**Product**
- A microprocessor-controlled knee-ankle-foot orthosis for the left leg.
- The wearer supplies the movement. The brace decides when the knee may bend.

**Who needs it**
- People whose thigh muscles can't hold the knee. With a locked brace they walk stiff-legged and can't take stairs step over step.
- Orthotic clinics fit each brace to one wearer, who uses it daily for years.

**Volume**
- 200 a year, each shaped from a scan of the wearer's leg.

**Wearer and fit**
- Wearer up to 100 kg.
- Reference leg: knee axis 480 mm above the sole; ankle axis 64 mm above the sole and 22 mm behind the knee axis.
- The foot part goes inside an ordinary shoe: at most 105 mm wide at the ball and 85 mm at the heel.
- Nothing beside the thigh stands more than 60 mm off the skin.
- Mass at most 2.8 kg.

**Movement and loads**
- Knee: bends at least 95°, holds 100 N m against bending, and swings at up to 350°/s without noticeable drag.
- Ankle: at least 8° up and 12° down, returning by itself. The fitter sets the rest angle and the travel each way.
- Roll-over: 800 N upward on the middle of the ball, 125 mm ahead of the ankle axis.
- Two million steps.

**Power and safety**
- 18 hours on a charge, from an ordinary USB-C charger.
- If the supply is lost in mid-step, the knee must not give way.
- Without power, the wearer can still let the knee bend slowly, with one finger, to sit down.
- Mode and state can be read and changed from above, standing or seated.

**Environment and upkeep**
- Rain, sweat and dust; no immersion.
- Clinics change worn straps with hand tools.

## Design

## What the leg asks of the frame

Three cases set the sizes.

- **Yielding on a stair:** 100 N m at the knee. The thigh pushes back on a band about 245 mm above the knee and forward on a strap at 87 mm, so each takes 100 / 0.158 = 630 N.
- **Roll-over:** 800 N × 0.125 m = 100 N m at the ankle. The ball's middle lies 29 mm inboard of the ankle joint, which adds 800 × 0.029 = 23 N m sideways.
- **Swing:** 350°/s with almost no resistance.

## Holding 100 N m on a third of a watt

A cell of 3.7 V and 1.5 Ah holds 5.55 Wh. Over 18 hours that allows 0.31 W.

| Brake | At 100 N m and 350°/s | Verdict |
|---|---|---|
| Motor with 100:1 reducer | 1 N m of motor torque to hold in every step; rotor dragged at 5,800 rpm in swing | Drains the cell, and its inertia is felt 10,000-fold |
| Friction disc, 30 mm mean radius, two faces | 100 / (2 × 0.3 × 0.03) = 5.6 kN of clamping | Needs a strong, fast actuator, and wears |
| Oil cylinder with a valve | 6.0 kN on a piston; the motor turns only the valve | Chosen |

The force on the piston's rod acts 16.6 mm behind the pivot on the straight knee. It takes 100 / 0.0166 = 6.0 kN, or 299 bar on a 16 mm piston. The body is designed for 300 bar.

## From a turning knee to a straight rod

The crank pin swings between 15.8 and 28.6 mm behind the pivot. A rocking cylinder would follow it, but needs room for the whole unit to move. I fix the cylinder and use a 25 mm link with a crosshead.

- The side thrust is greatest at about 40° of bend, where the link leans 27° under 4.6 kN and pushes sideways with 2.05 kN. A lined pad of 8 × 16.7 mm takes that at 15 MPa.
- The cross pin stands 0.4 mm ahead of the crank pin. On the straight knee the link therefore presses the crosshead onto its one-sided track (6,000 × 0.4 / 25 = 96 N) and can't fold off it.
- Pivot and link run in lined bushes, 8 × 12 mm: 6,000 / 96 = 63 MPa, against 140 allowed.
- Metal meets metal at 0° and 110°. A rubber bumper, squeezed by 0.8 of its 5 mm, softens extension.

## A flat unit beside the thigh

A concentric cylinder and accumulator would be thicker. Four parallel bores in one row (accumulator, cylinder, override, valve) keep the body to 27 mm at its widest lobe. The unit is turned 20° to lie against the thigh. The cylinder's thinnest wall under oil is 2.25 mm, toward a return gallery. A tube that thin all round would see 124 MPa at 300 bar. The oil lifts the body against a collar in the clamp, at 6,000 / 69 mm² = 87 MPa.

- **Valve:** oil enters the rotor by two opposed ports. A single 2 mm port would press it aside with 94 N, and friction would take about 0.04 N m of the motor's rated 0.055. The gearmotor turns the full 120° in 0.2 s.
- **Override:** a finger opens a 0.25 mm orifice. By estimate it gives 50 N m at 60°/s with the knee bent some 40°, and less when it is straighter.
- **Accumulator:** its springs return the oil through a check valve, and help the knee straighten a little.
- **Lost supply:** shutting the valve takes 0.3 A × 0.2 s = 0.06 C, which lowers the 0.47 F reserve by 0.13 V.

## One upright down to the ball of the foot

Nylon alone fails. At a lasting stress of about 20 MPa, an 8 mm upright would have to be 61 mm wide for the 100 N m, and the sideways moment would still overload it. A carbon laminate would be lighter, but needs a mould and hand lay-up for every leg. I print nylon cuffs to the scan and run metal through them: thigh frame, outer bars, knee, anchor, ankle, stirrup and foot frame.

The anchor is 26 × 8 mm. At its screw holes it sees 112 MPa fore and aft plus 104 sideways, against a yield of about 500. The outer bars, 20 × 6 mm, see 254 MPa at their knee screws from the 100 N m. These sums cover a single load; the notches of the tapped holes belong in the calculation for two million steps. At knee, anchor, ankle and foot, milled seats carry the moments and the screws only hold the parts in. On the thigh frame two M5 screws, 95 mm apart, carry the upper bar's moment with 100 / 0.095 = 1,050 N each. A plain hinge guides the inner side.

## An ankle set separately each way

A leaf behind the heel has one rate and one rest angle for both directions. Two spring channels can be set apart. At 10° up, 18 N m on a 22.8 mm lever is 790 N. A coil soft enough for the 59 mm of length has wire of about 3 mm. In the 13 mm bore it would reach about 1,090 MPa of shear, too much for two million steps.

Stacked disc springs fit: 34 sets of three in front, 48 pairs behind. I estimate 10 to 18 N m up and 7 to 12 down. The stops bear the rest: at most 100 / 0.0228 = 4.4 kN in front.

## Pieces and how they are made

| Pieces | Material | Process, and what it asks |
|---|---|---|
| Shells, covers, guards, battery case | PA12 | Powder printed; no tools, so each leg may differ |
| Thigh frame, anchor | 7075-T6 | Cut from plate, rolled or bent, the anchor's seat milled; single-curved shapes |
| Joints, hydraulic body, ankle, foot frame | 7075-T6 | Milled; inside corners mostly of 3.2 mm, bores open to an end |
| Outer bars, stirrup | Stainless 420 | Cut, the lower bar bent, then hardened; bars ground to their seats |
| Rod, pins, rotor, sleeve | Stainless 420 | Turned, hardened, ground or honed |
| Inner bars | Titanium grade 2 | Cut and bent |
| Link, crosshead | 42CrMo4 | Milled and reamed |
| Adjusters, spool, spool gland | Stainless 303 | Turned |
| Rod gland, bearing nut | Phosphor bronze | Turned |
| Straps, tabs | Fabric | Cut, folded |

Bought: lined bushes, disc springs, seals, gearmotor with encoder, sensors, cell, reserve capacitor, buckles and screws.

## No wire across the knee

A magnet turns with the calf on the pivot pin. Its sensor sits in the thigh-side guard, 0.65 mm away. One sleeved cable joins battery and control unit. The display faces upward when the wearer stands, and three keys face outward.

## Building and servicing

1. Fit plugs, valves and pistons to the body. Fill it with oil under vacuum, then add the accumulator's springs.
2. Clamp the unit to the upper joint. Bond the crosshead's pad against a foil on the track, so that the epoxy takes up the tolerances.
3. Pin on the fork; add the main board.
4. Build ankle and calf. Slide the frame into the thigh shell from above.
5. Join knee, calf and inner hinge; add guards, battery, cover and straps.

Binding screws hold the straps. The bumper can be reached with the knee bent.

## Check against the brief

| Target | Verdict |
|---|---|
| Knee bends 95° | Met: 110° |
| Knee holds 100 N m | Strength to be tested. By calculation it holds up to 108°, past the 95° asked: 300 bar × 201 mm² × 16.6 mm = 100 N m. At 110°, where the stop takes over, 90 N m are left |
| Swing at 350°/s | To be tested with the second valve in line; up to 38 ml/s of oil |
| Ankle 8° up, 12° down, adjustable | Met: 10° and 15°, set by adjusters and travel screws. Preloaded springs return it |
| 800 N roll-over | To be tested over the whole load path |
| Two million steps | Missed: anchor and foot frame aren't yet sized for it at their seat corners. Then to be tested |
| Shoe width 105 / 85 mm | Met: 95 / 75 mm |
| 60 mm off the thigh | 54 mm from the liner's face as drawn; to be checked with the two added valves |
| 2.8 kg | To be weighed: about 2.6 kg by the drawn volumes, and more with the thicker parts and added valves |
| 18 hours, USB-C | Met only with a new cell and one valve: 5.55 Wh / 0.26 W = 21 h. Worn to 80%, the cell gives 17 h: a larger one is needed, sized for both motors. The USB-C socket takes 5 V, 0.9 A |
| Lost supply | Missed if the valve motor's own lead fails. If the cell or its cable fails, the reserve suffices by calculation; to be tested |
| Sitting without power | To be tested |
| Read and changed from above | Display met standing. Seated, it faces the hip, and must be tilted toward the thigh's front; use of the keys to be tested |
| Rain, sweat, dust | To be tested; cover corded |
| Straps changed with hand tools | Not shown: the smooth binding posts need a slot to hold them by while their locked screws are undone |
| Reference leg | Met: knee axis at 480 mm, ankle axis at 64 mm and 22 mm behind |
| 200 a year, from scans | No leg needs its own mould; machine hours to be worked out |

Weak spots, all still open:

- The seat corners of anchor and foot frame may reach 270 to 330 MPa without help from the shells. The cyclic test starts there. A crack would drop the wearer: both parts must first be made thicker there, by a calculation for two million steps, at some cost in mass.
- If the valve motor or its lead fails, the valve stays where it is. Stuck open, it lets the wearer fall: a second valve in line with it, with its own motor and lead, must shut when the first motor's encoder stops answering, and the override must lead round both. Whether it shuts before the foot bears weight is to be tested.
- There is no relief valve, and no oil damping of extension. A stumble above 100 N m can burst the body: a relief valve to the accumulator must open and close again between 300 bar and the 400 that the piston's seal bears, and the body be tested at the most it lets through. Whether the bumper alone can end a fast swing must be worked out.
- The accumulator piston's lands may run aluminium on aluminium: it needs a guide band like the main piston's.
- The clamp screws' counterbores leave as little as 0.4 mm of wall: the clamp must be widened and its screws set further out.

## A knee that can still fold or burst

Three needs of safety are missed: a frame sized for two million steps, a knee that holds when the valve motor or its lead fails, and a body that a stumble can't burst. Still to be worked out are:

- the thickness at the seat corners;
- room and oil ways for the second valve, and a reserve that shuts both: 2 × 0.06 = 0.12 C, or 0.26 V of it;
- the relief valve's seat, spring and place in the body.

The model that follows has none of these changes yet. The cures for all the weak spots hold up its release, as do cell, display and strap posts.

design.py (build123d, millimetres) builds the pieces and their assembly, and ends with product, the parts list, where each made piece names the folder of its shop programs. Its other words: bodies: what moves as one, the first standing still; joins: how the copies of a body hold; joints: a tree, each at 0 in the pose drawn; holds_by: the pair that keeps a setting, or hand, or load; lifted: off the floor for this move; stops: copies that meet at the end of a range; loops: pins that close a linkage; followers: pushed along until they touch; springs: their two ends; order: each copy with the way it comes from, and how far; show: about six seconds of the product at work; stands: false if it is held, hung or bolted down; mounted: what a wall, door or bench holds; bends: pressed aside as the other moves; limbs: a latch, tab or flap that bends as part of its piece; yearly: how many are made in a year; spec: the ratings, loads, sizes and flows of such a product; drives: what moves each axis; harnesses: wires and cables with their ends, holds and runs, cut to length. Part 1 of 4:

FILE: design.py
"""Knee-ankle-foot orthosis for a left leg: a microprocessor-controlled hydraulic knee and a two-channel spring ankle.

The toes point to -x and the outer side is -y. Thigh and calf pieces are built about the knee pivot,
the hydraulic unit about its rod at the pivot's height, ankle and foot pieces about the ankle pivot.
"""

from functools import cache
from math import asin, cos, degrees, exp, pi, radians, sin, sqrt, tan

from build123d import *


# ---------------------------------------------------------------- axes
KNEE_Z, ANKLE_X, ANKLE_Y, ANKLE_Z = 480, 22, 40, 64
FLEXION, DORSIFLEXION, PLANTAR_FLEXION = 110, 10, 15  # the knee stops just before these shells meet
FOLLOWER_Y = 168
ROD_X, SWIVEL = 17, 20  # the unit is turned about its rod to lie against the thigh

# ---------------------------------------------------------------- knee hinge
CRANK_X, CROSS_PIN_Z, LINK_LENGTH, LINK_T, LINK_EYES = ROD_X, 2, 25, 12, (13, 12)
# The cross pin stands ahead of rod and crank pin, so that the link presses the crosshead onto its track on the straight knee too
CROSS_PIN_AHEAD = 0.4
CROSS_PIN_X = ROD_X - CROSS_PIN_AHEAD
LINK_WAIST, LINK_FILLET = 6, 4
LINK_LEAN = degrees(asin((CROSS_PIN_X - CRANK_X) / LINK_LENGTH))
CRANK = CRANK_X, CROSS_PIN_Z - LINK_LENGTH * cos(radians(LINK_LEAN))
CROSSHEAD_W, CROSSHEAD_TOP, CROSSHEAD_SKIRT, CROSSHEAD_REAR, SLIDE_T = 20, 12.7, 6.5, 6.5, 0.5
SLIDE_BOND, CROSSHEAD_TOE_R = 0.15, 2.5  # epoxy under the slide pad; the rounded toe below it clears the fork
CROSSHEAD_POCKET = LINK_T + 0.4, 7, -6.6  # width, roof and front
STROKE, ROD_SHOULDER, ROD_END_L = 46.9, CROSS_PIN_Z + CROSSHEAD_TOP, 6
# Pivot, crank pin and cross pin run in like bushes, 8 x 12: 63 MPa at 100 N m on the straight knee, 25 MPa in walking
PIVOT_D, BUSH_WALL, BUSH_L, PIN_LAND = 8, 1, 3.7, 3.5
RUN, LAP, SEAT_PLAY = 0.03, 0.008, 0.04  # play of a running fit, of a valve in its honed bore, and of a ground bar in its seat
PRESS, PIN_PRESS, CRUSH = 0.03, 0.03, 0.09  # interference of a bush, of a pin's land, and of a plug or filter that is set into a drilled hole
TONGUE, FORK, CHEEK, BAR_Y, JOINT_IN = 6, 6.5, 10.5, 8.5, 14.5  # faces, from the hinge's middle plane
TONGUE_R, TRACK_X, WEB_Y, FLEXION_STOP, GUARD_ROOM = 9, 8.5, 11, 10.5, 4.5
# The neck under the clamp is a channel round the rod: a rib before it, a spine beside it and a gusset behind it
RIB_Y, SPINE_Y, SPINE_Z, GUSSET_X, GUSSET_Z, GUSSET_R = -4, 16.5, 30, (24, 27.5), (34, 65), 8
ANVIL, FORK_SLOPE = (-4.5, -12), 48  # the fork's floor falls to the rear from this corner, round the link's eye
BUMPER, BUMPER_POCKET, BUMPER_X, NOSE_X = (8.2, 10.2, 5), (10.4, 12, 4.2), -10.8, -20.5
BUMPER_Z = ANVIL[1] - BUMPER_POCKET[2]
PIVOT_BORE = PIVOT_D + 0.02  # the follower's bush closes by 0.02 when pressed in
PIVOT_HEAD, PIVOT_FLAT = (13, 1.5), 5  # the pin is keyed to the fork, so that its magnet turns with the calf
MAGNET, MAGNET_POCKET, HOLDER_HEAD, HOLDER_L = (6, 1.5), (6.05, 1.5), (11.3, 2.5), 5.5
SENSOR, SENSOR_POCKET = (5, 5, 1.6), 0.6
# Blind threads: (diameter, depth) of the tap, then of the drill
PIVOT_THREAD, UPPER_GUARD_THREAD, BUTTON_THREAD = ((5, 7.5), (4.2, 10)), ((3, 7.5), (2.5, 9.5)), ((2.5, 7.5), (2.05, 9.5))
UPPER_BAR_X, LOWER_BAR_X, SEAT_END, LOWER_SEAT_END, BAR_SCREWS_Z = -16, -11, 14, 10, (20.5, 32)
UPPER_FRONT, LOWER_FRONT, UPPER_FLOOR = -30.5, -27.5, 2  # front walls of the bars' seats, and the upper screws' heads
UPPER_GUARD_SCREWS, LOWER_GUARD_SCREWS = ((4, 48), (-6.3, 12)), ((10.2, -18.4), (19.3, -31.8))
CLAMP_Z, CLAMP_TOP, CLAMP_W, CLAMP_SPLIT = 65.5, 78, 36, 0.5
CAP_END, CAP_CROWN = -9.5, -15
CLAMP_SCREW_X, CLAMP_SCREW_Z, CLAMP_COUNTERBORE = 13.5, 73.3, 7.5
CLAMP_SEATS = {-1: 4.8, 1: -8}  # the front screw goes in from the leg's side, the rear one from outside
RELIEF_D, RELIEF_Z = 23.4, 61.5  # room for the neck's collar and the gland
CORNER = 3.2  # milled inside corners
GUARD_FLAT, GUARD_RIDGE, GUARD_WALL, LOWER_GUARD_SEAT = -8.5, -CHEEK - 6, 1.8, -CHEEK - 2.1

# ---------------------------------------------------------------- hydraulic unit
ACC_X, RISER, SPOOL_X, VALVE_X, BODY_REAR = -25.5, (-10.8, 5), 14, 26.5, 36
ACC_D, SUMP_D, BORE_D, SPOOL_D, VALVE_D, GALLERY_D, ROD_D = 22, 6, 16, 6, 6, 3, 8
ACC_LOBE_D, MAIN_LOBE_D, NECK_D, SLAB = 27, 23, 21, 8.5
NECK_Z, COLLAR_TOP, NECK_TOP, BODY_Z, FRONT_STEP, REAR_STEP, BODY_TOP = 66, 69, CLAMP_TOP + 0.1, 82, (-33, 89), (20, 116.5), 149
SUMP_Z, SENSOR_Z, HIGH_Z, LOW_Z, LOW_Y = 86, 123, 128.8, 138, 3.7  # HIGH is the cylinder's side, LOW the accumulator's
# Mouth and length of each gallery; an expander plug on a step shuts it.
GALLERIES = ((Pos(BODY_REAR, 0, HIGH_Z) * Rot(0, 90, 0), BODY_REAR - 5), (Pos(BODY_REAR, LOW_Y, LOW_Z) * Rot(0, 90, 0), BODY_REAR - RISER[0] + 0.7),
             (Pos(FRONT_STEP[0], RISER[1] - 0.5, SUMP_Z) * Rot(0, -90, 0), RISER[0] - FRONT_STEP[0] - 0.5), (Pos(*RISER, BODY_TOP), BODY_TOP - SUMP_Z + 1))
PLUG, PLUG_SEAT, RISER_STEP = (4, 3.5), (4, 3.7), (3.3, 28)
GLAND_THREAD, CAP_THREAD, CHECK_THREAD, SLEEVE_THREAD, THREAD_L = 18, 24, 8, 12, 5  # all of 1 mm pitch
TAP_L, CORE_L = THREAD_L + 1, THREAD_L + 2.6
FLATS = {"gland": 19, "check seat": 10, "spool gland": 8, "sleeve": 13, "magnet holder": 10}
BORE_TOP, ACC_FLOOR, SPOOL_FLOOR = 128.5, 90.5, 101
GLAND_VENT, VENT_FILTER, SPACER_VENT_D, CAP_VENT_D, CAP_VENT_X = (1.2, 7.1), (2, 1.5), 3, 2.5, 7
WIPER, WIPER_LIP, GLAND_Z, CAP_BORE, CAP_BOSS = (11, 2.5), (9.5, 0.8), NECK_Z - 4, (20.6, 29), (10, 2.5)
WIPER_Z, WIPER_GROOVE, CAP_MOUTH = GLAND_Z + WIPER_LIP[1], WIPER[1] + 0.1, ACC_D
PISTON_Z, PISTON_L, PISTON_D, ACC_PISTON_Z, ACC_PISTON_L, ACC_STEM = 72.9, 8.5, BORE_D - 0.2, 94, 7, 15.5
BAND_GROOVE, CUP_GROOVE = (13, PISTON_Z + 2, 2.6), (11, PISTON_Z + 6, 3.4)  # root, height and width
FILL_THREAD = (4, 8), (3.3, 11)  # takes the rod that holds the accumulator's piston 3.5 off its floor during filling
SPACER_Z, SPACER_T, SPRING_ROOM_Z, SPRING_SEAT_Z, CAP_TOP = 126, 1.5, 141, 168, 177
ACC_STROKE = round(STROKE * (BORE_D / ACC_D) ** 2, 1)
ACC_FIRST_STAGE = SPACER_Z - ACC_PISTON_Z - ACC_PISTON_L - ACC_STEM
CHECK_FLOOR, CHECK_SEAT_Z, CHECK_TOP, CHECK_BALL_D, CHECK_HOLE_D = 129.5, 135, 152.3, 4, 3
CHECK_HOLE_L, PORT_D, CHECK_THREAD_Z, BLEED_THREAD = 4.5, 2, (141, 144.5), ((3, 6.5), (2.5, 13))
CHECK_BALL_Z = CHECK_SEAT_Z - sqrt(CHECK_BALL_D**2 - CHECK_HOLE_D**2) / 2
# A post in the spring's seat stops the ball while the coils are still open; the oil leaves between them, by three holes round the post.
CHECK_LIFT, CHECK_POST_D, CHECK_SPRING_SEAT_D, CHECK_OUTLET_D, CHECK_OUTLET_R = 1, 0.8, 4.8, 1.8, 1.45
CHECK_STOP_Z = round(CHECK_BALL_Z - CHECK_BALL_D / 2 - CHECK_LIFT, 2)
CHECK_OUTLETS = [(CHECK_OUTLET_R * cos(radians(angle)), CHECK_OUTLET_R * sin(radians(angle))) for angle in (60, 180, 300)]
SPOOL_Z, SPOOL_TRAVEL, SPOOL_STOP, SPOOL_GLAND_TOP, SPOOL_STEM = 115, 4, 140, 153, 3
SPOOL_COLLAR, SPOOL_BORE_TOP, GLAND_FLANGE = 5.3, SPOOL_STOP - 0.5, (10.2, 1.2)
SPOOL_NECK, SPOOL_GROOVE, SPOOL_BORE, STEM_POCKET = 3.8, 4.5, (2, 23.5), (4.7, 5)
ORIFICE_D, ORIFICE_Z, JEWEL, JEWEL_SEAT, SPOOL_OUTLET_D = 0.25, 134.1, (1.2, 0.6), ((1.25, 0.7), (0.8, 2)), 1
SLEEVE_Z, SLEEVE_ROOF, CARTRIDGE_THREAD_Z = 119.5, 141.5, (142.5, 146)
ROTOR_Z, ROTOR_TOP, ROTOR_STEM, ROTOR_BORE, TANG = 120, 148.8, 4, (2.5, 19.2), (1.5, 2.5)
VALVE_RANGE, LUG, STOP_PIN, STOP_PIN_Z = 120, (2, 2.5), (1.5, 8), 121.6  # the lug: its face from the rotor's axis, and its height
STOP_PIN_X = VALVE_D / 2 * sin(radians(VALVE_RANGE / 2) - asin(2 * LUG[0] / VALVE_D)) + STOP_PIN[0] / 2
METERING_W, METERING_OFFSET, METERING_AIM, METERING_ARC, METERING_SAW = 0.4, 0.55, 15, (-35, -60), 20
MOTOR_Z, MOTOR_NOSE, MOTOR_D, MOTOR_L = 151, (6, 0.5), 12, 28
NOSE_THREAD = (MOTOR_NOSE[0], 2.7), (MOTOR_NOSE[0] - MOTOR_NOSE[1], 3.6)
BUTTON_Z, BUTTON_TOP, BUTTON_D = SPOOL_GLAND_TOP + SPOOL_TRAVEL, 187, 10
STEM_TOP = BUTTON_Z + 6
# Stepped bores from the body's top, as (diameter, depth); the second step of each is its thread.
CHECK_BORE = (9, 4.5), (CHECK_THREAD, 10), (CHECK_THREAD - 1, BODY_TOP - CHECK_SEAT_Z), (5, BODY_TOP - CHECK_STOP_Z)
OVERRIDE_BORE = (8.3, 3), (CHECK_THREAD, 7.9), (CHECK_THREAD - 1, BODY_TOP - SPOOL_BORE_TOP), (SPOOL_D, BODY_TOP - SPOOL_FLOOR)
VALVE_BORE = (12.2, 3), (SLEEVE_THREAD, 8.5), (SLEEVE_THREAD - 1, 13.5), (10, 22.2), (9.5, BODY_TOP - SLEEVE_Z + 0.5)
TOP_BORES = {0: CHECK_BORE, SPOOL_X: OVERRIDE_BORE, VALVE_X: VALVE_BORE}
# 60 degree lead-ins for the seals, from below (-1) and from above (1): x, z and largest diameter
LEAD_INS = {-1: ((0, NECK_Z + CORE_L, GLAND_THREAD - 1),),
            1: ((ACC_X, SPRING_ROOM_Z, CAP_THREAD - 1), *[(x, BODY_TOP, bore[0][0] + 0.6) for x, bore in TOP_BORES.items()],
                *[(VALVE_X, BODY_TOP - depth, d) for d, depth in VALVE_BORE[2:4]])}
# Heights of the nitrile O-rings; those of the valve sleeve are 90 Shore.
CHECK_SEAL_Z, CARTRIDGE_SEAL_Z, SLEEVE_SEALS_Z, SPOOL_SEAL_Z, ROTOR_SEAL_Z, ACC_SEAL_Z = 145.8, 146.8, (125.2, 132.7), 144.4, 143.8, ACC_PISTON_Z + 3.5
BODY_SCREWS, SPOT_FACE_D = ((16, 92), (8, 133.4)), 8.5
# The accumulator holds 2.5 to 7.4 bar and 1.3 ml in reserve, and the check valve opens at 0.3 bar.
# Its spacer floats between the two springs: 4.6 N/mm until the piston's stem meets it at 70 degrees, then 12.4 N/mm.
# The preload screw stands in the middle of its 6 mm, which set 78 to 106 N on the straight knee.
# Both of the accumulator's springs work at every step, and are shot-peened.
# Coil springs: wire, outside diameter, active coils, free and fitted length
SPRINGS = {
    "primary": (2.1, 21, 4, 37.5, SPACER_Z - ACC_PISTON_Z - ACC_PISTON_L),
    "secondary": (2.5, 20, 6, 48, SPRING_SEAT_Z - SPACER_Z - SPACER_T),
    "override": (0.5, 5.5, 9, 23, SPOOL_Z - SPOOL_FLOOR),
    "check": (0.25, 4, 3, 4.1, 3.2),
}

# ---------------------------------------------------------------- control cover and what it holds
COVER_R, COVER_WALL, COVER_FACE, COVER_BACK, COVER_TOP = 5, 2, -23, 15, 186
# The cover lies COVER_R outside these three outlines: from the side (x, z), from above (x, y), from the front (y, z).
COVER_SIDE = ((-39.5, 181), (-36.5, 90), (-34.8, 83.5), (30.5, 83.5), (33.5, 107), (33.5, 181))
COVER_PLAN = ((-39.5, 20), (-39.5, -9), (-22, -18), (27, -18), (33.5, -13), (33.5, 20))
COVER_FRONT = ((20, 181), (-18, 181), (-18, 104), (-11.2, 83.5), (20, 83.5))
KEY_X, KEY_D, KEYS = 2.5, 10, ((165.5, 10), (149, 10), (127.5, 14))  # height and length of each key
PINHOLE, PINHOLE_X = (1, 1), KEY_X + 9.5  # a blind pinhole beside each round key
GROOVE_W, GROOVE_Z, GROOVE_R, GROOVE_DEPTH = 42, 113.5, 19, 0.8
KEYPAD_WEB, KEYPAD_PEGS, PEG_D = 1, [(KEY_X + x, z) for x in (-6.3, 6.3) for z in (119, 139.5, 157.2, 172)], 2
KEY_GAP, SOUND_AT, SOUND_SLOT, SOUND_PITCH, MEMBRANE = 0.6, (-8.5, 132), (6, 1.6), 4, (9, 13, 0.3)
BOOT_HOLE_D, BOOT_FLANGE, CORD_D, CORD_Y, CORD_ROOM = 17, (20.6, 1), 1.6, 13.4, 1.1
COVER_SCREW_Y, COVER_SCREWS_Z = 10.5, (112, 172)
WINDOW, WINDOW_AT, DISPLAY_Z = (15, 12), (-9, -5), 181
BOARD_Y, BOARD_T, BOARD_SCREWS = -14.6, 1.2, ((-12.5, 111), (-12.5, 147), (22, 146))
BOARD_OUTLINE = ((-21, 105, 2), (13, 105, 2), (13, 120, 1), (32, 120, 1), (32, 160, 1), (8, 160, 1),
                 (8, 172, 2), (-3, 172, 2), (-3, 160, 1), (-21, 160, 1))
SWITCH_H, BOARD_HOLE_D = 1.5, 2.4
# JST SH sockets of the main board: x, z of the mouth, and the way that it faces
SOCKETS = {"battery": (12.3, 160, 1), "motor": (21.4, 160, 1), "angle": (-7.6, 160, 1), "display": (-16, 160, 1), "pressure": (20, 120, -1)}
# Net and colour of each lead's wires, from pin 1 on
LEADS = {
    "cell": {"CELL": "red", "GND": "black", "NTC": "white"},
    "battery": {"VBAT": "red", "GND": "black"},
    "reserve": {"RESERVE": "red", "GND": "black"},
    "motor": {"M1": "orange", "M2": "brown", "+3V3": "red", "GND": "black", "HALL_A": "yellow", "HALL_B": "green"},
    "angle": {"+3V3": "red", "GND": "black", "ANGLE": "white"},
    "display": {"+3V3": "red", "GND": "black", "DISP_RST": "white", "SCL": "yellow", "SDA": "blue"},
    "pressure": {"GND": "black", "+3V3": "red", "SDA": "blue", "SCL": "yellow"},
}
RESERVE, RESERVE_Z = (8.5, 16.8, 14), 86  # the reserve capacitor stands under the valve
CABLE_D, CABLE_ENTRY, SENSOR_ENTRY = 2.1, (1.5, 9.5), (-16, 11.3)

# ---------------------------------------------------------------- battery
BATTERY_AT, BATTERY_TURN, BATTERY_LEAN = (-5, 8.5, 267), 12, 1.5
CASE, LID, CASE_FLOOR, LID_WALL, LID_TOP = (57, 87, 15), (52, 80, 5), 2.5, 2, 1.8
LID_Y = 1 - CASE[2]
LID_SCREWS, CASE_SCREWS = ((-23, 37), (23, 37)), ((0, -30), (0, 34))
CELL, CELL_Z, CELL_STRIP = (34, 50, 8), 12, 0.4  # above the charger chip, with 1.3 to swell under the board
LID_NOTCH, LID_NOTCH_X = (2, 2, 1.1), 4.5  # in the lid's top edge, to lift it by
LID_HOOK_X = 6.5, 14.5
CHARGER_Y, CHARGER_T, CHARGER_SCREWS = -12.2, 1, ((-20.3, -24), (20.3, -8), (-20.3, 20))
TEST_HOLE, GAUGE_X, GAUGE_Z, USB_X, FERRULE = (-1, -22), 7, (-1, 3, 7, 11), -10, (17, -4)
FERRULE_BORE, CHARGER_SOCKETS = 3, {"cell": (10, -21, -1), "output": (17.5, -21, -1)}
CHARGER_OUTLINE = ((-23.6, -37.6, 2), (5, -37.6, 1), (5, -21, 1), (23.6, -21, 1), (23.6, 25, 2), (-23.6, 25, 2))
FLAP, FLAP_PLUG, FLAP_AT = (33, 14.5, 4), 3, (USB_X + 2, -11.8, -CASE[1] / 2)
FLAP_HINGE_Y, FLAP_HINGE_T, FLAP_BEAD, FLAP_BEAD_Z = -9.5, 1.2, 0.5, 1.4
PLINTH_HOLLOWS = (-26.5, -4, -41, 39), (4, 26, -41, 39), (-28, 1, -64, -50), (7, 23, -75, -50)  # under battery and covering
COVERING_W, COVERING_AT, COVERING_CORNER = 33, (-32, -62.5), 3
COVERING_PATH = ((38.5, 60, 3), (3.3, -60, 4), (5, -60, 4), (3.3, 60, 3), (1.5, 0, 0))

# ---------------------------------------------------------------- shells
# Rows of the leg's form: z, front x, back x, outer y, inner y, fullness of the back;
# on the calf also y and x of the crest of the rib that holds bar and anchor.
THIGH_ROWS = ((30, -104, 41, 20.5, 162, 2.8), (70, -110, 45, 19.5, 166, 2.8), (120, -115, 52, 18, 171, 2.7),
              (170, -119, 59, 15.5, 176, 2.5), (220, -123, 66, 12.5, 180, 2.35), (270, -126, 73, 9.5, 184, 2.25),
              (320, -128, 79, 7, 187, 2.2))
CALF_ROWS = ((-400, -26, 58, 43, 118, 2, 33.7, 23), (-360, -28, 56, 42.5, 118, 2, 33.7, 24), (-320, -32, 54, 42, 120, 2, 33.7, 24.5),
             (-280, -39, 53, 40.5, 126, 2, 33, 20), (-240, -47, 55, 37, 137, 2.1, 29.3, 13), (-200, -54, 61, 33, 148, 2.3, 25, 4),
             (-165, -60, 65, 30.5, 153, 2.4, 20.5, -1), (-135, -65, 66, 30, 155, 2.5, 20.5, -1.5), (-110, -68, 63, 30, 156, 2.6, 20.5, -1.5),
             (-85, -70, 54, 30, 156, 2.8, 27, -3), (-55, -72, 44, 30, 155, 2.8, 30, -6), (-20, -74, 40, 30, 154, 2.8, 30, -8))
THIGH_WALL, CALF_WALL, BOND, TIP_ROOM = 2.2, 2.5, 0.4, 0.8  # walls, room for adhesive beside what is bonded in, and room behind a screw
HOOP_FULLNESS = {70: 3.6, 120: 3.2}  # in these rows the back is fuller on the outer side, over the frame's hoop
# The thigh frame: a hoop of two rolls behind the thigh, with an arm up each side
HOOP_X, HOOP_Z, HOOP_R, HOOP_H, HOOP_T, HOOP_SKIN = -9.5, 103, 48, 32, 6, (0.1, 1.7)  # the skin's two faces, from the frame
ARM_W, ARM_FILLET, ARMS = 16.5, 8, {-1: (97, 0), 1: (115, 8)}  # height and taper of the outer and of the inner arm
THIGH_HEM = ((-36, 42, 30), (-3, 41, 40), (20, 49, 60), (40.5, 64, 10), (46, 70.5), (90, 70.5), (90, 120))
THIGH_OUTER_TRIM = (*THIGH_HEM, (36.5, 120, 8), (38, 190, 100), (42, 222, 15), (47.5, 231, 15), (53, 305, 6), (-42, 317, 14),
                    (-59, 225, 200), (-66, 62, 22))
THIGH_INNER_TRIM = (*THIGH_HEM, (30, 120, 14), (33, 180, 20), (41, 192, 10), (49, 254, 8), (-90, 288, 16), (-79, 170, 200),
                    (-74, 62, 22))
CALF_TRIM = ((90, -49), (43, -49), (36, -38.5, 20), (18, -30, 30), (-24, -28, 14), (-39, -55, 30), (-38, -102, 60), (-17, -158, 80),
             (-10, -230, 200), (-7, -280, 200), (-0.5, -337), (6, -385.5, 3), (38, -385.5, 3), (45.5, -333), (90, -200))
CALF_WINDOW = ((54, -400), (54, -333, 100), (62, -289, 200), (68, -240, 60), (75, -214, 25), (92, -201, 40), (125, -196, 60),
               (180, -180), (180, -400))  # y, z
CALF_INNER_EAR = ((0, -40), (-30, -40), (-53, -100, 40), (-53, -170, 20), (0, -200))
CALF_POCKET_Z = -108
# With frame and stirrup the foot part is 75 wide at the heel and 95 at the ball, and rounded below
FOOT_SIDE = 6.4
FOOT_FLARE = (-40, FOOT_SIDE, 200), (-150, -21, 70)
FOOT_PLAN = ((58, FOOT_SIDE, 32), (58, 73, 32), (-150, 73, 120), (-226, 62, 26), (-222, 6, 40), *FOOT_FLARE[::-1])
FOOT_WALL, TOE_PLATE, FOOT_ROUNDS, BALL_X, TOE_SPRING, HEEL_TOP = 1.5, 2, (16, 12), -150, 10, -25
SOLE_POCKET, SOLE_POCKET_PITCH, SOLE_POCKETS_AT = (10.6, 10.6, 4.8), 12, ((-21, 44, 10, 3), (-111, 50, 5, 2))  # middle and counts of each grid
FRAME_SOLE, FRAME_SKIN, FRAME_WALL, FRAME_FILLET, FRAME_BOSS, FRAME_TIP, FRAME_REACH = 5, 1.2, 5, 5, 24, -135, 36
FRAME_ROUND, SOLE_MIDDLE = 8, 29

# ---------------------------------------------------------------- bars: (straight, bend angle, inner radius) in turn
BAR, INNER_BAR, ANCHOR = (20, 6), (16, 4), (26, 8)
ANCHOR_HEAD, LAP_SEAT = 30, 3.5  # the anchor's head is wider, and has a seat so deep for the lower bar
BAR_START, LOWER_BAR_START, ANCHOR_Z = SEAT_END + 0.4, LOWER_SEAT_END + 0.4, 34.2
BAR_SEAT = BAR[0] + SEAT_PLAY  # the walls of a seat carry the moment, the screws only hold the bar in
BARS = {
    "upper": ((186, 0, 0),),
    "lower": ((42, 19, 9), (40.52, -19, 9), (62, 0, 0)),
    "anchor": ((92, -5, 48), (115.93, 5, 48), (50, 0, 0)),
    "inner upper": ((40, 6, 6), (58, 0, 0)),
    "inner lower": ((38, -12, 6), (44, 12, 6), (66, 0, 0)),
}
# The bars curve backward or forward to what they lap: distance along the bar, offset
BAR_SWEEPS = {"lower": ((34, 0), (64, 3.3), (98, 11)), "anchor": ((87, 0), (185, 17), (214, 22)), "inner upper": ((33, 0), (63, 8))}
# Slots on the neutral axis: from, to and width
BAR_SLOTS = {"upper": ((92, 116, 9), (121, 144, 11), (149, 171, 12)), "lower": ((120, 137, 9),), "inner lower": ((94, 124, 6),)}
SHELL_SCREWS = {"upper": (9, 104), "inner upper": (7, 23), "inner lower": (6, 19)}  # from the bar's end
LAP_SCREWS = 7, 37  # from the lower bar's end
FOLLOWER_BAR_X, FOLLOWER_T, FOLLOWER_R, FOLLOWER_GUARD_SCREW = -10, 4, 10, (-13.5, 9.5)
FOLLOWER_LAP, FOLLOWER_PILOT, FOLLOWER_PLAY = 0.25, 1.25, 0.15

# ---------------------------------------------------------------- straps, band and liners
SOFT_T, TAB_W, WEBBING_W, LOOP_R = 1.5, 42, 38, 1.6
TAB_CORNER, STITCH_D, STITCH_PITCH = 4, 1.1, 4
TAB_TAIL, TAB_REACH, BUCKLE_L, BUCKLE_W = 14, 27, 50, 48
POST_D, POST_L, POST_GRIP, POST_HEAD = 5, 5, 5.5, (9.5, 2.2)  # binding screws, so that a strap can be changed
POST_BOSS = 24  # under each tab of the thigh
STITCHES = [(2.5 + STITCH_PITCH * u, STITCH_PITCH * (v - 4.5)) for u in range(8) for v in range(10) if (u in (0, 7)) != (v in (0, 9))]
STRAP_LEAD, STRAP_END, LADDER_TURN = 26, 25, 36
# The post's place; lean, fall and heading of the tab; turn of the buckle; the webbing's two arcs (angle, radius).
STRAPS = {
    "top": ((-49.5, 11, 269.5), (-2.4, -18, 165.4), 17, ((40, 77.5), (47.1, 82))),
    "middle": ((-46, 15.2, 173), (-3.1, -20, 165.6), 19, ((44, 69), (45.9, 77.5))),
    "low": ((-44.5, 18.3, 86.5), (1.2, -1, 164.4), 22, ((50, 60), (33, 84.5))),
    "calf": ((36.5, 33.3, -116), (-1.3, -16, 214.6), 41, ((56, 64), (37.4, 61))),
}
THIGH_STRAPS = ("top", "middle", "low")
BAND_R, BAND_ANGLE = 83, 160
# Inside each wing three M3 screws draw a batten onto the band; the outer heads lie under the battery
BATTEN, BATTEN_LAND, BATTEN_PAD, BATTEN_ANGLE, BATTEN_HEIGHTS = (9, 42, 3), (12, 46, 3.5), (12, 46, 2), 74, {-1: 16, 1: -28}
BATTEN_HOLES = [(0, 16 * k) for k in (-1, 0, 1)]
BAND_EDGE = ((90, 52), (52, 53), (28, 46, 30), (11, 25, 60), (-14, 1, 40), (-52, -2), (-90, -2),
             (-90, -54), (-52, -54), (-18, -47, 60), (6, -31, 100), (24, -19, 50), (52, -14), (90, -14))  # angle round the thigh, height
LINER_T = 4
SIDE_LINER, CALF_LINER = (ARM_W, 112), (84, 48, 40)  # width and height; radius, angle and height
THIGH_LINER_PATH = (1, 50, HOOP_R - LINER_T), (46, 50, HOOP_R - LINER_T), (1, 0, 0)
# Middle of the back of band and calf liner, and their turns about x, y and z
BAND_AT, CALF_LINER_AT = ((69, 96.4, 245), (-0.5, 7.4, 0)), ((63.2, 92, -150), (0, 2.4, 0))

# ---------------------------------------------------------------- ankle
CHANNEL_X, CHANNEL_LEAN, CHANNEL_TOP, CHANNEL_W, CHANNEL_T, CHANNEL_EDGE = 22.5, 8, 79, 19, 18, 2.5
CHANNEL_D, CHANNEL_FLOOR, ADJUSTER_D, CHANNEL_THREAD = 13, -5.5, 14, 24
CHANNEL_MOUTH, MOUTH_SLOPE = 15, 20  # a lead-in to ISO 3601-2 eases each adjuster's O-ring into the thread
WEB_TOP, WEB_FACE, COVER_SCREW_Z = 30, CHANNEL_T / 2 - CHANNEL_EDGE, 22.5
STIRRUP_T, ANKLE_GAP, SLOT_TOP, NUT_D = 4, 2.5, 8, 10.5
NUT_HEAD, NUT_SLOT = (13.8, 2.5), (1.5, 1.3)  # a screwdriver holds each axle nut while its screw is turned
NUT_RECESS, NUT_PILOT, NUT_MOUTH, SEAT_RIB_Y, ANKLE_BACK = (14, NUT_HEAD[1]), 2.5, 6.4, -1.3, 8
STIRRUP_W, STIRRUP_EYE, STIRRUP_END, STIRRUP_SCREWS = 32, 14, -58, (-36, -51)
SHOULDER, SHOULDER_R = (16.5, -23), 20  # centre and radius of the stirrup's crowned shoulders
ANCHOR_SCREWS, SEAT_TOP, SEAT_W, SEAT_ROOM = (44, 78), 88, 38, 0.6  # the seat's ribs thicken toward its open end and stand clear of the shell
MANDREL_HEAD, MANDREL_D, STACK_L, STACK_WASHER_T = (12.7, 4.5), 6, 59, 1.5
# Sets of disc springs in series, and discs nested in each: 10 to 18 N m in dorsiflexion, 7 to 12 in plantar flexion; the stops bear the rest.
# From rest to stop a disc's tensile stress changes by less than 480 MPa, which it bears at every step
STACKS, DISC_T = {"front": (34, 3), "rear": (48, 2)}, 0.5
CLIP_Z = MANDREL_HEAD[1] + STACK_L + STACK_WASHER_T
MANDREL_L, STACK_WASHER_BORE = CLIP_Z + 2.5, MANDREL_D + 0.2
ADJUSTER_RING_Z = 11
ADJUSTER_L, ADJUSTER_SLOT = {"front": 20.5, "rear": 16.5}, (2, 1.5)
ADJUSTER_BORES, ADJUSTER_MOUTH = {"front": (10.3, 5.5), "rear": (10.3, 7.5)}, 11.2  # room for the retainer, and its lead-in

# Screw heads: diameter and height by thread.
CAP_HEADS = {4: (7, 4)}
BUTTON_HEADS = {2.5: (4.7, 1.4), 3: (5.7, 1.65)}
CLEARANCE = {2.2: 2.6, 2.5: 2.9, 3: 3.4, 4: 4.5, 5: 5.5}
PILOT = 1.7  # for 2.2 mm thread-forming screws


# ---------------------------------------------------------------- turned pieces
def steps(start, *lengths, edge=0.3):
    """A shaft's outside from z = start: (diameter, end z) in turn, with both ends chamfered."""
    points, z = [], start
    for d, end in lengths:
        points += [(d, z), (d, end)]
        z = end
    (d0, z0), (d1, z1) = points[0], points[-1]
    return [(d0 - 2 * edge, z0), (d0, z0 + edge), *points[1:-1], (d1, z1 - edge), (d1 - 2 * edge, z1)]


def ring_groove(land, root, z, width=2):
    """Two steps of a shaft: its land as far as a groove at z, and that groove."""
    return (land, z - width / 2), (root, z + width / 2)


# Outsides of the turned pieces, as (diameter, z)
PROFILES = {
    "pivot bush": steps(0, (PIVOT_D + 2 * BUSH_WALL + PRESS, BUSH_L)),
    "pivot pin": steps(-2 * CHEEK - 0.05, (PIVOT_D - RUN, 0), PIVOT_HEAD),
    **{name: steps(0, (PIVOT_D + PIN_PRESS, PIN_LAND), (PIVOT_D - RUN, length), edge=0.5)
       for name, length in (("crank pin", 2 * CHEEK), ("cross pin", CROSSHEAD_W))},
    "magnet holder": steps(-HOLDER_L, (5, -1.3), (3.8, 0), HOLDER_HEAD),
    "follower nut": steps(-FOLLOWER_T - FOLLOWER_PILOT - FOLLOWER_PLAY, (PIVOT_D - RUN, 0), NUT_HEAD),
    "bearing nut": steps(NUT_RECESS[1] - ANKLE_BACK - ANKLE_GAP - NUT_PILOT, (NUT_D - RUN, 0), NUT_HEAD),
    "piston rod": steps(ROD_SHOULDER - ROD_END_L, (5, ROD_SHOULDER - 1.5), (3.8, ROD_SHOULDER), (ROD_D - RUN, PISTON_Z),
                        *ring_groove(PISTON_D, *BAND_GROOVE), *ring_groove(PISTON_D, *CUP_GROOVE), (PISTON_D, PISTON_Z + PISTON_L)),
    "gland": steps(GLAND_Z, (21.6, NECK_Z), (GLAND_THREAD - 1.4, NECK_Z + 1.5), (GLAND_THREAD, NECK_Z + THREAD_L), edge=0.6),
    "accumulator piston": steps(ACC_PISTON_Z, *ring_groove(ACC_D - 0.08, ACC_D - 3.3, ACC_SEAL_Z, 2.7),
                                (ACC_D - 0.08, ACC_PISTON_Z + ACC_PISTON_L), (9, ACC_PISTON_Z + ACC_PISTON_L + ACC_STEM), edge=0.5),
    "spacer": steps(SPACER_Z, (20.2, SPACER_Z + SPACER_T), (14.6, SPACER_Z + 5), edge=0.2),
    "spring seat": steps(SPRING_SEAT_Z - 3, (14.4, SPRING_SEAT_Z), (20.2, SPRING_SEAT_Z + 2)),
    "spring cap": steps(BODY_TOP - THREAD_L, (CAP_THREAD, BODY_TOP - 1.5), (CAP_THREAD - 1.4, BODY_TOP), (CAP_THREAD + 1, CAP_TOP),
                        (CAP_BOSS[0], CAP_TOP + CAP_BOSS[1]), edge=0.6),
    "check seat": steps(CHECK_SEAT_Z, (6.7, CHECK_SEAT_Z + 1.3), (5.5, CHECK_THREAD_Z[0]), (CHECK_THREAD, CHECK_THREAD_Z[1]), (6.6, CHECK_SEAL_Z + 1.2),
                        (8.9, BODY_TOP + 0.3), (11.5, CHECK_TOP)),
    "spool": steps(SPOOL_Z, (SPOOL_D - LAP, SENSOR_Z - 3), (SPOOL_NECK, HIGH_Z + GALLERY_D / 2), *ring_groove(SPOOL_D - LAP, SPOOL_GROOVE, ORIFICE_Z),
                   *ring_groove(SPOOL_D - LAP, SPOOL_NECK, LOW_Z, 1.6), (SPOOL_COLLAR, SPOOL_STOP), (STEM_POCKET[0] - 0.2, SPOOL_SEAL_Z - 0.7),
                   (SPOOL_STEM - 2 * RUN, BUTTON_Z), (1.9, BUTTON_Z + 1.2), (2.5, STEM_TOP)),
    "spool gland": steps(SPOOL_STOP, (6.7, CARTRIDGE_THREAD_Z[0]), *ring_groove(CHECK_THREAD, 6.7, CARTRIDGE_SEAL_Z, 1.6), (8.25, BODY_TOP),
                         (GLAND_FLANGE[0], SPOOL_GLAND_TOP)),
    "sleeve": steps(SLEEVE_Z, *ring_groove(9.45, 7.9, SLEEVE_SEALS_Z[0], 1.4), *ring_groove(9.45, 8.2, HIGH_Z, GALLERY_D),
                    *ring_groove(9.95, 8.4, SLEEVE_SEALS_Z[1], 1.4), (9.95, LOW_Z - 2.5), (8.6, CARTRIDGE_THREAD_Z[0]),
                    *ring_groove(SLEEVE_THREAD, 10.6, CARTRIDGE_SEAL_Z, 1.6), (12.15, BODY_TOP), (14.6, MOTOR_Z)),
    "rotor": steps(ROTOR_Z, *ring_groove(VALVE_D - LAP, 4.4, LOW_Z, 3.2), (VALVE_D - LAP, SLEEVE_ROOF - 0.1),
                   *ring_groove(ROTOR_STEM - 0.12, 2.3, ROTOR_SEAL_Z, 1.4), (ROTOR_STEM - 0.12, ROTOR_TOP), edge=0.2),
    "button": steps(BUTTON_Z, (6, BUTTON_TOP - 3), (BUTTON_D, BUTTON_TOP), edge=0.6),
    "test button": steps(CHARGER_T + SWITCH_H + KEY_GAP - CHARGER_Y, (7, LID[2] - LID_Y - LID_TOP), (3.9, LID[2] - LID_Y + 1.2)),
    "ferrule": steps(-4.5, (6, 0), (5, 5.5)),
    "mandrel": steps(0, MANDREL_HEAD, (MANDREL_D, CLIP_Z), (4, CLIP_Z + 0.75), (MANDREL_D, MANDREL_L)),
    "stack washer": steps(0, (12.6, STACK_WASHER_T), edge=0.2),
    **{f"{name} adjuster": steps(0, *ring_groove(ADJUSTER_D, 11.4, ADJUSTER_RING_Z), (ADJUSTER_D, length), edge=0.7)
       for name, length in ADJUSTER_L.items()},
}

# ---------------------------------------------------------------- frames
KNEE = Pos(0, 0, KNEE_Z)
UNIT = KNEE * Pos(ROD_X, 0, 0) * Rot(0, 0, SWIVEL)
FOLLOWER = KNEE * Pos(0, FOLLOWER_Y, 0)
ANKLE = Pos(ANKLE_X, ANKLE_Y, ANKLE_Z)
PLINTH = Pos(BATTERY_AT) * Rot(0, 0, BATTERY_TURN) * Rot(0, BATTERY_LEAN, 0)
BATTERY = KNEE * PLINTH
OUT, IN = Rot(90, 0, 0), Rot(-90, 0, 0)  # turn +z to the outer and to the inner side
RISING, FALLING = (Plane((0, 0, 0), (0, 0, way), (0, 1, 0)).location for way in (1, -1))
BAR_FRAMES = {
    "upper": Pos(UPPER_BAR_X, BAR_Y, BAR_START) * RISING,
    "lower": Pos(LOWER_BAR_X, BAR_Y, -LOWER_BAR_START) * FALLING,
    "anchor": Pos(ANKLE_X, ANKLE_Y - ANCHOR[1] / 2, ANKLE_Z + ANCHOR_Z - KNEE_Z) * RISING,
    "inner upper": Pos(FOLLOWER_BAR_X, FOLLOWER_Y - INNER_BAR[1], BAR_START) * RISING,
    "inner lower": Pos(FOLLOWER_BAR_X, FOLLOWER_Y - INNER_BAR[1], -BAR_START) * FALLING,
}
LINING = Plane((0, 0, 0), (0, -1, 0), (-1, 0, 0)).location  # a rolled pad with its back toward +x
BAND = Location(*BAND_AT) * LINING


def channel(side):
    """The front (-1) or rear (1) spring channel; z runs up its axis."""
    return Pos(side * CHANNEL_X, 0, 0) * Rot(0, side * CHANNEL_LEAN, 0)


def channel_point(side, across, up):
    point = (channel(side) * Pos(side * across, 0, up)).position
    return point.X, point.Z


def mandrel_tip(angle=0):
    """How far up its channel a mandrel stands when the stirrup has turned toward it by angle."""
    lean = radians(CHANNEL_LEAN + angle)
    return SHOULDER[0] * sin(lean) + SHOULDER[1] * cos(lean) + SHOULDER_R - CHANNEL_X * sin(radians(CHANNEL_LEAN))


def between_channels(z):
    """Half the room between the two channels at height z."""
    return CHANNEL_X - CHANNEL_W / 2 / cos(radians(CHANNEL_LEAN)) + z * tan(radians(CHANNEL_LEAN))


def stop_edge(x):
    """Height of the upper joint's edge on which the lower joint lands in full flexion."""
    return (FLEXION_STOP - x * cos(radians(FLEXION))) / sin(radians(FLEXION))


def accumulator_lift(knee):
    """How far the oil lifts the accumulator's piston at a knee angle."""
    crank = (Rot(0, -knee, 0) * Pos(CRANK[0], 0, CRANK[1])).position
    return round((crank.Z + sqrt(LINK_LENGTH**2 - (crank.X - CROSS_PIN_X) ** 2) - CROSS_PIN_Z) * (BORE_D / ACC_D) ** 2, 1)


def fork_floor(x):
    return ANVIL[1] - (x - ANVIL[0]) * tan(radians(FORK_SLOPE))


def stations(path, t):
    """Frames on the underside of a bent strip: its start, then start, middle and end of each bend, then its end."""
    frames = [Location()]
    for length, angle, radius in path:
        frames.append(start := frames[-1] * Pos(length, 0, 0))
        centre = radius + t if angle > 0 else -radius
        frames += [start * Pos(0, 0, centre) * Rot(0, -angle * f, 0) * Pos(0, 0, -centre) for f in (0.5, 1) if angle]
    return frames

def fold(lead, tail):
    """A strip runs lead to a buckle's bar, round it, and tail back on itself."""
    slope, ease = radians(30), 3
    ramp = (2 * LOOP_R - 0.05 - (LOOP_R + ease + SOFT_T) * (1 - cos(slope))) / sin(slope)
    return (lead, 210, LOOP_R), (ramp, -30, ease), (tail - (LOOP_R + ease + SOFT_T) * sin(slope) - ramp * cos(slope), 0, 0)


TAB_PATH = fold(TAB_TAIL + TAB_REACH, TAB_TAIL + TAB_REACH)


def strap_path(name):
    """From the doubled end under the inner post round the front of the leg, through the buckle, and back on itself."""
    (near, near_r), (far, far_r) = STRAPS[name][3]
    (_, *loop), (ramp, *ease), (end, *_) = fold(STRAP_END, STRAP_END)
    tail = end + STRAP_LEAD - STRAP_END, near - 1, near_r + SOFT_T + 0.05  # some 80 long
    return (end, *ease), (ramp, *loop), (STRAP_END, -far, far_r), (3, -near, near_r), (STRAP_LEAD, *loop), (ramp, *ease), tail, (2, 0, 0)


def tab_seat(name):
    return Pos(STRAPS[name][0]) * Rot(*STRAPS[name][1]) * IN


def buckle_frame(name):
    return tab_seat(name) * Pos(TAB_REACH, 0, SOFT_T + LOOP_R) * Rot(0, STRAPS[name][2], 0)


def strap_frame(name):
    at_bar = buckle_frame(name) * Pos(BUCKLE_L, 0, 0) * Rot(0, LADDER_TURN, 180) * Pos(0, 0, -SOFT_T - LOOP_R)
    return at_bar * stations(strap_path(name), SOFT_T)[13].inverse()


def strap_seat(name):
    return strap_frame(name) * stations(strap_path(name), SOFT_T)[6] * Pos(STRAP_END / 2, 0, 0)


def bar_size(name):
    return INNER_BAR if "inner" in name else ANCHOR if name == "anchor" else BAR


def bar_offset(name, x):
    """How far a bar has curved aside at a distance along it."""
    sweep = (0, 0), *BAR_SWEEPS.get(name, ())
    return -sum((y1 - y0) * min(max((x - x0) / (x1 - x0), 0), 1) for (x0, y0), (x1, y1) in zip(sweep, sweep[1:]))


def bar_end(name):
    """The middle of a bar's far end, on its underside, in the bar's own frame."""
    end = stations(BARS[name], bar_size(name)[1])[-1]
    return end * Pos(0, bar_offset(name, end.position.X), 0)


def bar_thread(name):
    return 4 if "inner" in name else 5


def shell_screws(name):
    """Heads of the countersunk screws that hold a bar, from the leg's side of the thigh frame or the calf shell."""
    grip = HOOP_T if "upper" in name else 4
    face = Rot(180, 0, 0) * Pos(0, 0, grip) if "inner" in name else Pos(0, 0, BAR[1] + grip)
    return [BAR_FRAMES[name] * bar_end(name) * Pos(-back, 0, 0) * face for back in SHELL_SCREWS[name]]


def lap_screws():
    """Heads of the countersunk screws that hold the lower bar in the anchor's seat."""
    return [BAR_FRAMES["lower"] * bar_end("lower") * Pos(-back, 0, BAR[1] + ANCHOR[1] - LAP_SEAT) for back in LAP_SCREWS]


def hoop_axis(side):
    """The axis of the hoop's outer (-1) or inner (1) roll, at half its height; the inner one leans as its bar does."""
    if side < 0:
        return Pos(HOOP_X, BAR_Y + BAR[1] + HOOP_T + HOOP_R, HOOP_Z)
    lean, end = BARS["inner upper"][0][1], (BAR_FRAMES["inner upper"] * bar_end("inner upper")).position
    return Pos(HOOP_X, end.Y + (HOOP_Z - end.Z) * tan(radians(lean)) - (HOOP_T + HOOP_R) / cos(radians(lean)), HOOP_Z) * Rot(-lean, 0, 0)


def batten_seat(side):
    """The middle of a batten's land, behind the rear band; z points to the leg, and y along the batten."""
    return BAND * Pos(0, BATTEN_HEIGHTS[side], BAND_R) * Rot(0, side * BATTEN_ANGLE, 0) * Pos(0, 0, -BAND_R)


def band_screws():
    """Heads of the countersunk screws that draw the battens to the shell."""
    return [batten_seat(side) * Pos(*hole, -BATTEN_LAND[2]) * Rot(180, 0, 0) for side in (-1, 1) for hole in BATTEN_HOLES]


def cover_screws():
    """Seats of the four side screws, half sunk in the cover's walls."""
    (x0, z0), (x1, z1) = COVER_SIDE[:2]
    reach = COVER_R - 0.8
    return [seat for z in COVER_SCREWS_Z for seat in (
        Pos(x0 + (x1 - x0) * (z - z0) / (z1 - z0) - reach, COVER_SCREW_Y, z) * Rot(0, -90, 0),
        Pos(COVER_SIDE[-1][0] + reach, COVER_SCREW_Y, z) * Rot(0, 90, 0))]


# ================================================================ features
CUT, KEEP = Mode.SUBTRACT, Mode.INTERSECT


def outline(*corners, grow=0):
    """A sketch through corners (u, v) or (u, v, radius)."""
    with BuildSketch() as sketch:
        Polygon(*[corner[:2] for corner in corners], align=None)
        for u, v, radius in (corner for corner in corners if len(corner) == 3):
            fillet(sketch.vertices().sort_by_distance((u, v, 0))[0], radius)
        if grow:
            offset(amount=grow)
    return sketch.sketch


def patch(u0, u1, v0, v1, *radius):
    return outline((u0, v0, *radius), (u1, v0, *radius), (u1, v1, *radius), (u0, v1, *radius))


def centred(width, height, *radius):
    return patch(-width / 2, width / 2, -height / 2, height / 2, *radius)


def symmetric(*corners):
    """A sketch through corners and their mirror images about u = 0."""
    return outline(*corners, *[(-u, *rest) for u, *rest in reversed(corners)])


def discs(d, *centres):
    with BuildSketch() as sketch:
        with Locations(*(centres or [(0, 0)])):
            Circle(d / 2)
    return sketch.sketch


def slot(a, b, width):
    """A round-ended slot between two centres."""
    with BuildSketch() as sketch:
        SlotCenterPoint((Vector(a) + Vector(b)) / 2, b, width)
    return sketch.sketch


def across(sketch, y0, y1, mode=Mode.ADD, frame=Location()):
    """Extrudes a sketch in (x, z) from y0 to y1."""
    extrude(frame * Pos(0, max(y0, y1), 0) * OUT * sketch, abs(y1 - y0), dir=Plane(frame * OUT).z_dir, mode=mode)


def upward(sketch, z0, z1, mode=Mode.ADD, frame=Location()):
    """Extrudes a sketch in (x, y) from z0 to z1."""
    extrude(frame * Pos(0, 0, min(z0, z1)) * sketch, abs(z1 - z0), dir=Plane(frame).z_dir, mode=mode)


def lengthwise(sketch, x0, x1, mode=Mode.ADD):
    """Extrudes a sketch in (y, z) from x0 to x1."""
    extrude(Plane.YZ.offset(x0) * sketch, x1 - x0, dir=(1, 0, 0), mode=mode)


def spun(*points, mode=Mode.ADD, frame=Location()):
    """Revolves a closed profile of (diameter, z) about the frame's z."""
    revolve(frame * OUT * outline(*[(d / 2, z) for d, z in points]), Axis(frame), mode=mode)


def turned(profile, bore=0):
    spun((bore, profile[0][1]), *profile, (bore, profile[-1][1]))


def drilled(frame, *sizes, point=140):
    """A stepped hole down the frame's -z: (diameter, depth) in turn; the last ends in the drill's point."""
    points, z = [(0, 0)], 0
    for d, depth in sizes:
        points += [(d, z), (d, -depth)]
        z = -depth
    spun(*points, (0, z - d / 2 / tan(radians(point / 2))), mode=CUT, frame=frame)


def countersunk(frame, d, depth, above=0.5):
    """Seat of an ISO 10642 screw whose head's face lies at the frame."""
    head, hole = 2.24 * d, CLEARANCE[d]
    spun((0, above), (head, above), (head, 0), (hole, (hole - head) / 2), (hole, -depth), (0, -depth), mode=CUT, frame=frame)


def lead_in(frame, d, angle=90):
    """A cone down the frame's -z at the mouth of a bore."""
    depth = 1.5 / tan(radians(angle / 2))
    spun((0, 0), (d, 0), (d - 3, -depth), (0, -depth), mode=CUT, frame=frame)


def hexagon(flats):
    with BuildSketch() as sketch:
        RegularPolygon(flats / 2, 6, major_radius=False)
    return sketch.sketch


def strip(path, t):
    """The edge view (x, z) of a bent strip."""
    frames = stations(path, t)
    sides = [[((p := (frame * Pos(0, 0, h)).position).X, p.Z) for frame in frames] for h in (0, t)]
    with BuildSketch() as sketch:
        with BuildLine():
            for side in sides:
                for k in range(0, len(side), 3):
                    Line(side[k], side[k + 1])
                    if k + 2 < len(side):
                        ThreePointArc(*side[k + 1:k + 4])
            for k in (0, -1):
                Line(sides[0][k], sides[1][k])
        make_face()
    return sketch.sketch


# ================================================================ shells
def leg_section(row, wall):
    z, front, back, outer, inner, fullness, *rib = row
    points = []
    for k in range(48):
        c, s = -cos(k * pi / 24), -sin(k * pi / 24)
        power = 2 + ((HOOP_FULLNESS.get(z, fullness) if s < 0 else fullness) - 2) * min(max(0.5 + 1.5 * c, 0), 1)
        r = (abs(c) ** power + abs(s) ** power) ** (-1 / power)
        x = (front + back) / 2 + ((back - front) / 2 - wall) * r * c
        y = (outer + inner) / 2 + ((inner - outer) / 2 - wall) * r * s
        if rib and s < 0:
            flat = min(max((-160 - z) / 70, 0), 0.95)  # below the lap the rib is flat, and hollow round the anchor
            swell = rib[0] - outer - flat * min(y - outer - wall, 18)
            y += (flat * (swell + 1) if wall else swell) * exp(-((abs(x - rib[1]) / (26 - wall)) ** (4 + 2 * flat)))
        elif rib and not wall:  # swelling over the inner bar
            y += 5.5 * exp(-(((x - FOLLOWER_BAR_X) / 20) ** 4) - ((z + 148) / 44) ** 4)
        points.append(Vector(x, y, z))
    return Wire([Edge.make_spline(points, periodic=True, parameters=list(range(49)))])


def faired(rows):
    """Twice as many rows, on a smooth line past the given ones."""
    for _ in range(2):
        rows = [rows[0], *[[a + share * (b - a) for a, b in zip(*pair)] for pair in zip(rows, rows[1:]) for share in (0.25, 0.75)], rows[-1]]
    return *rows[::2], rows[-1]


def leg(rows, wall=0):
    """The leg's form, to the outside of the shell or one wall less."""
    return Solid.make_loft([leg_section(row, wall) for row in rows])


def post_lands(names):
    for name in names:
        for seat in (tab_seat(name), strap_seat(name)):
            spun((0, 0), (14, 0), (24, -7), (0, -7), frame=seat)


def post_holes(names):
    floor = 2 * SOFT_T - POST_GRIP
    for name in names:
        for seat in (tab_seat(name), strap_seat(name)):
            spun((0, 1), (POST_D + 0.2, 1), (POST_D + 0.2, floor), (10.5, floor), (10.5, floor - 7), (0, floor - 7), mode=CUT, frame=seat)


def hoop_plan(side, radius, front):
    """What lies within one side of the hoop, seen along its roll."""
    return outline((radius, -40 * side), (radius, side * radius, radius), (-front, side * radius), (-front, -40 * side))


def arm_outline(side):
    """Half of the hoop and its arm, seen from the side."""
    (top, taper), half, back = ARMS[side], HOOP_H / 2, HOOP_R + 2 * HOOP_T
    return outline((back, -half), (back, half), (0, half, ARM_FILLET), (-taper, top, 4), (-ARM_W, top, 4), (-ARM_W, -half, 4))


def hoop_back():
    """Corners (y, z) of the flat between the two rolls."""
    corners = [(hoop_axis(side) * Pos(0, 0, side * end * HOOP_H / 2)).position for side in (-1, 1) for end in (-1, 1)]
    return [(corner.Y, corner.Z) for corner in corners]


def make_thigh_frame():
    with BuildPart() as frame:
        lengthwise(outline(*hoop_back()), HOOP_X + HOOP_R, HOOP_X + HOOP_R + HOOP_T)
        for side in (-1, 1):
            with BuildPart():
                for radius, mode in ((HOOP_R + HOOP_T, Mode.ADD), (HOOP_R, CUT)):
                    upward(hoop_plan(side, radius, 2 * ARM_W), -HOOP_H, 200, mode, hoop_axis(side))
                across(arm_outline(side), 0, side * 2 * HOOP_R, KEEP, hoop_axis(side))
        for name in ("upper", "inner upper"):
            for head in shell_screws(name):
                countersunk(head, bar_thread(name), HOOP_T + 1)
    return frame.part


def make_thigh_shell():
    inside, outside = (HOOP_R + HOOP_T + face for face in HOOP_SKIN)
    with BuildPart() as shell:
        # plinth for battery and cable covering
        loft([PLINTH * OUT * patch(-33, 31, -79.5, 42, 5), PLINTH * Pos(0, 16, 0) * OUT * patch(-45, 41, -84, 44, 12)], ruled=True)
        for hollow in PLINTH_HOLLOWS:
            across(patch(*hollow, 4), 0, 16, CUT, PLINTH)
        add(leg(THIGH_ROWS))
        post_lands(THIGH_STRAPS)
        for side in (-1, 1):  # the skin over the frame, which slides down into it and is bonded
            upward(hoop_plan(side, outside, ARM_W + 3), -HOOP_H / 2 - THIGH_WALL, 200, frame=hoop_axis(side))
        add(leg(THIGH_ROWS, THIGH_WALL), mode=CUT)
        for side in (-1, 1):
            upward(hoop_plan(side, inside, ARM_W + BOND), -HOOP_H / 2 - BOND, 250, CUT, hoop_axis(side))
            for low, mode in ((-BATTEN_LAND[2], Mode.ADD), (0, CUT)):
                upward(centred(*BATTEN_LAND[:2], 3), low, low + BATTEN_LAND[2], mode, batten_seat(side))
        across(discs(9, *CASE_SCREWS), 0, 4, frame=PLINTH)
        with BuildPart(mode=KEEP):
            across(outline(*THIGH_OUTER_TRIM), -20, 100)
            across(outline(*THIGH_INNER_TRIM), 100, 210)
        for name, low in (("upper", -10), ("inner upper", 0)):  # windows through which the bars lie on the frame
            with BuildPart(mode=CUT):
                across(strip(BARS[name], bar_size(name)[1] - low), -30, 30, frame=BAR_FRAMES[name] * Pos(BOND, 0, low))
                upward(outline(*bar_plan(name), grow=BOND), -20, 20, KEEP, BAR_FRAMES[name])
        for head in band_screws():
            countersunk(head, 3, BATTEN_LAND[2] + 1, above=4)
        for name in THIGH_STRAPS:
            upward(discs(POST_BOSS), 2 * SOFT_T - POST_GRIP - 0.7, 0, frame=tab_seat(name))
            upward(patch(-TAB_TAIL - 0.7, TAB_REACH, -TAB_W / 2 - 0.7, TAB_W / 2 + 0.7), 0, 20, CUT, tab_seat(name))
        post_holes(THIGH_STRAPS)
        across(discs(4, *CASE_SCREWS), -1, 14, CUT, PLINTH)
    return shell.part


def make_calf_shell():
    ankle, rebate = KNEE.inverse() * ANKLE, SEAT_W / 2 + SEAT_ROOM
    with BuildPart() as shell:
        add(leg(faired(CALF_ROWS)))
        post_lands(["calf"])
        add(leg(faired(CALF_ROWS), CALF_WALL), mode=CUT)
        with BuildPart(mode=KEEP):
            across(outline(*CALF_TRIM), 0, 200)
            across(outline(*CALF_INNER_EAR), 100, 200)
        lengthwise(outline(*CALF_WINDOW), -100, 100, CUT)
        for name, low, high in (("lower", -0.2, BAR[1] + 0.1), ("inner lower", 0, 15)):  # a pocket and an open bed for the bars
            width = bar_size(name)[0]
            upward(patch(-100, 0.5, -width / 2 - BOND, width / 2 + BOND), low, high, CUT, BAR_FRAMES[name] * bar_end(name))
        for head in shell_screws("inner lower"):
            countersunk(head, bar_thread("inner lower"), 8.3, above=4)
        across(outline((-10, CALF_POCKET_Z - 10), (-19.5, -70), (-14.5, -36), (11, -36), (10, CALF_POCKET_Z - 10)), 22.9, 29.2, CUT)
        across(patch(-14, 11, CALF_POCKET_Z, -70), 15, 25, CUT)
        post_holes(["calf"])
        # rebate for the ankle's seat, and the channel on the leg's side in which the anchor is bonded
        across(symmetric((40, 27), (40, SEAT_TOP - 16), (rebate, SEAT_TOP - 16), (rebate, SEAT_TOP + SEAT_ROOM)), SEAT_RIB_Y - SEAT_ROOM, 30, CUT, ankle)
        across(Pos(0, ANCHOR_Z + 4) * centred(ANCHOR[0] + 2 * BOND, 10), -ANCHOR[1] / 2, 0, CUT, ankle)
        across(discs(6, *[(0, z) for z in ANCHOR_SCREWS]), -ANCHOR[1] / 2 - TIP_ROOM, 0, CUT, ankle)
        with BuildPart(mode=CUT):
            across(strip(BARS["anchor"], 20), -60, 30, frame=BAR_FRAMES["anchor"] * Pos(BOND, 0, 0))
            upward(outline(*bar_plan("anchor"), grow=BOND + 0.1), -40, 40, KEEP, BAR_FRAMES["anchor"])
    return shell.part
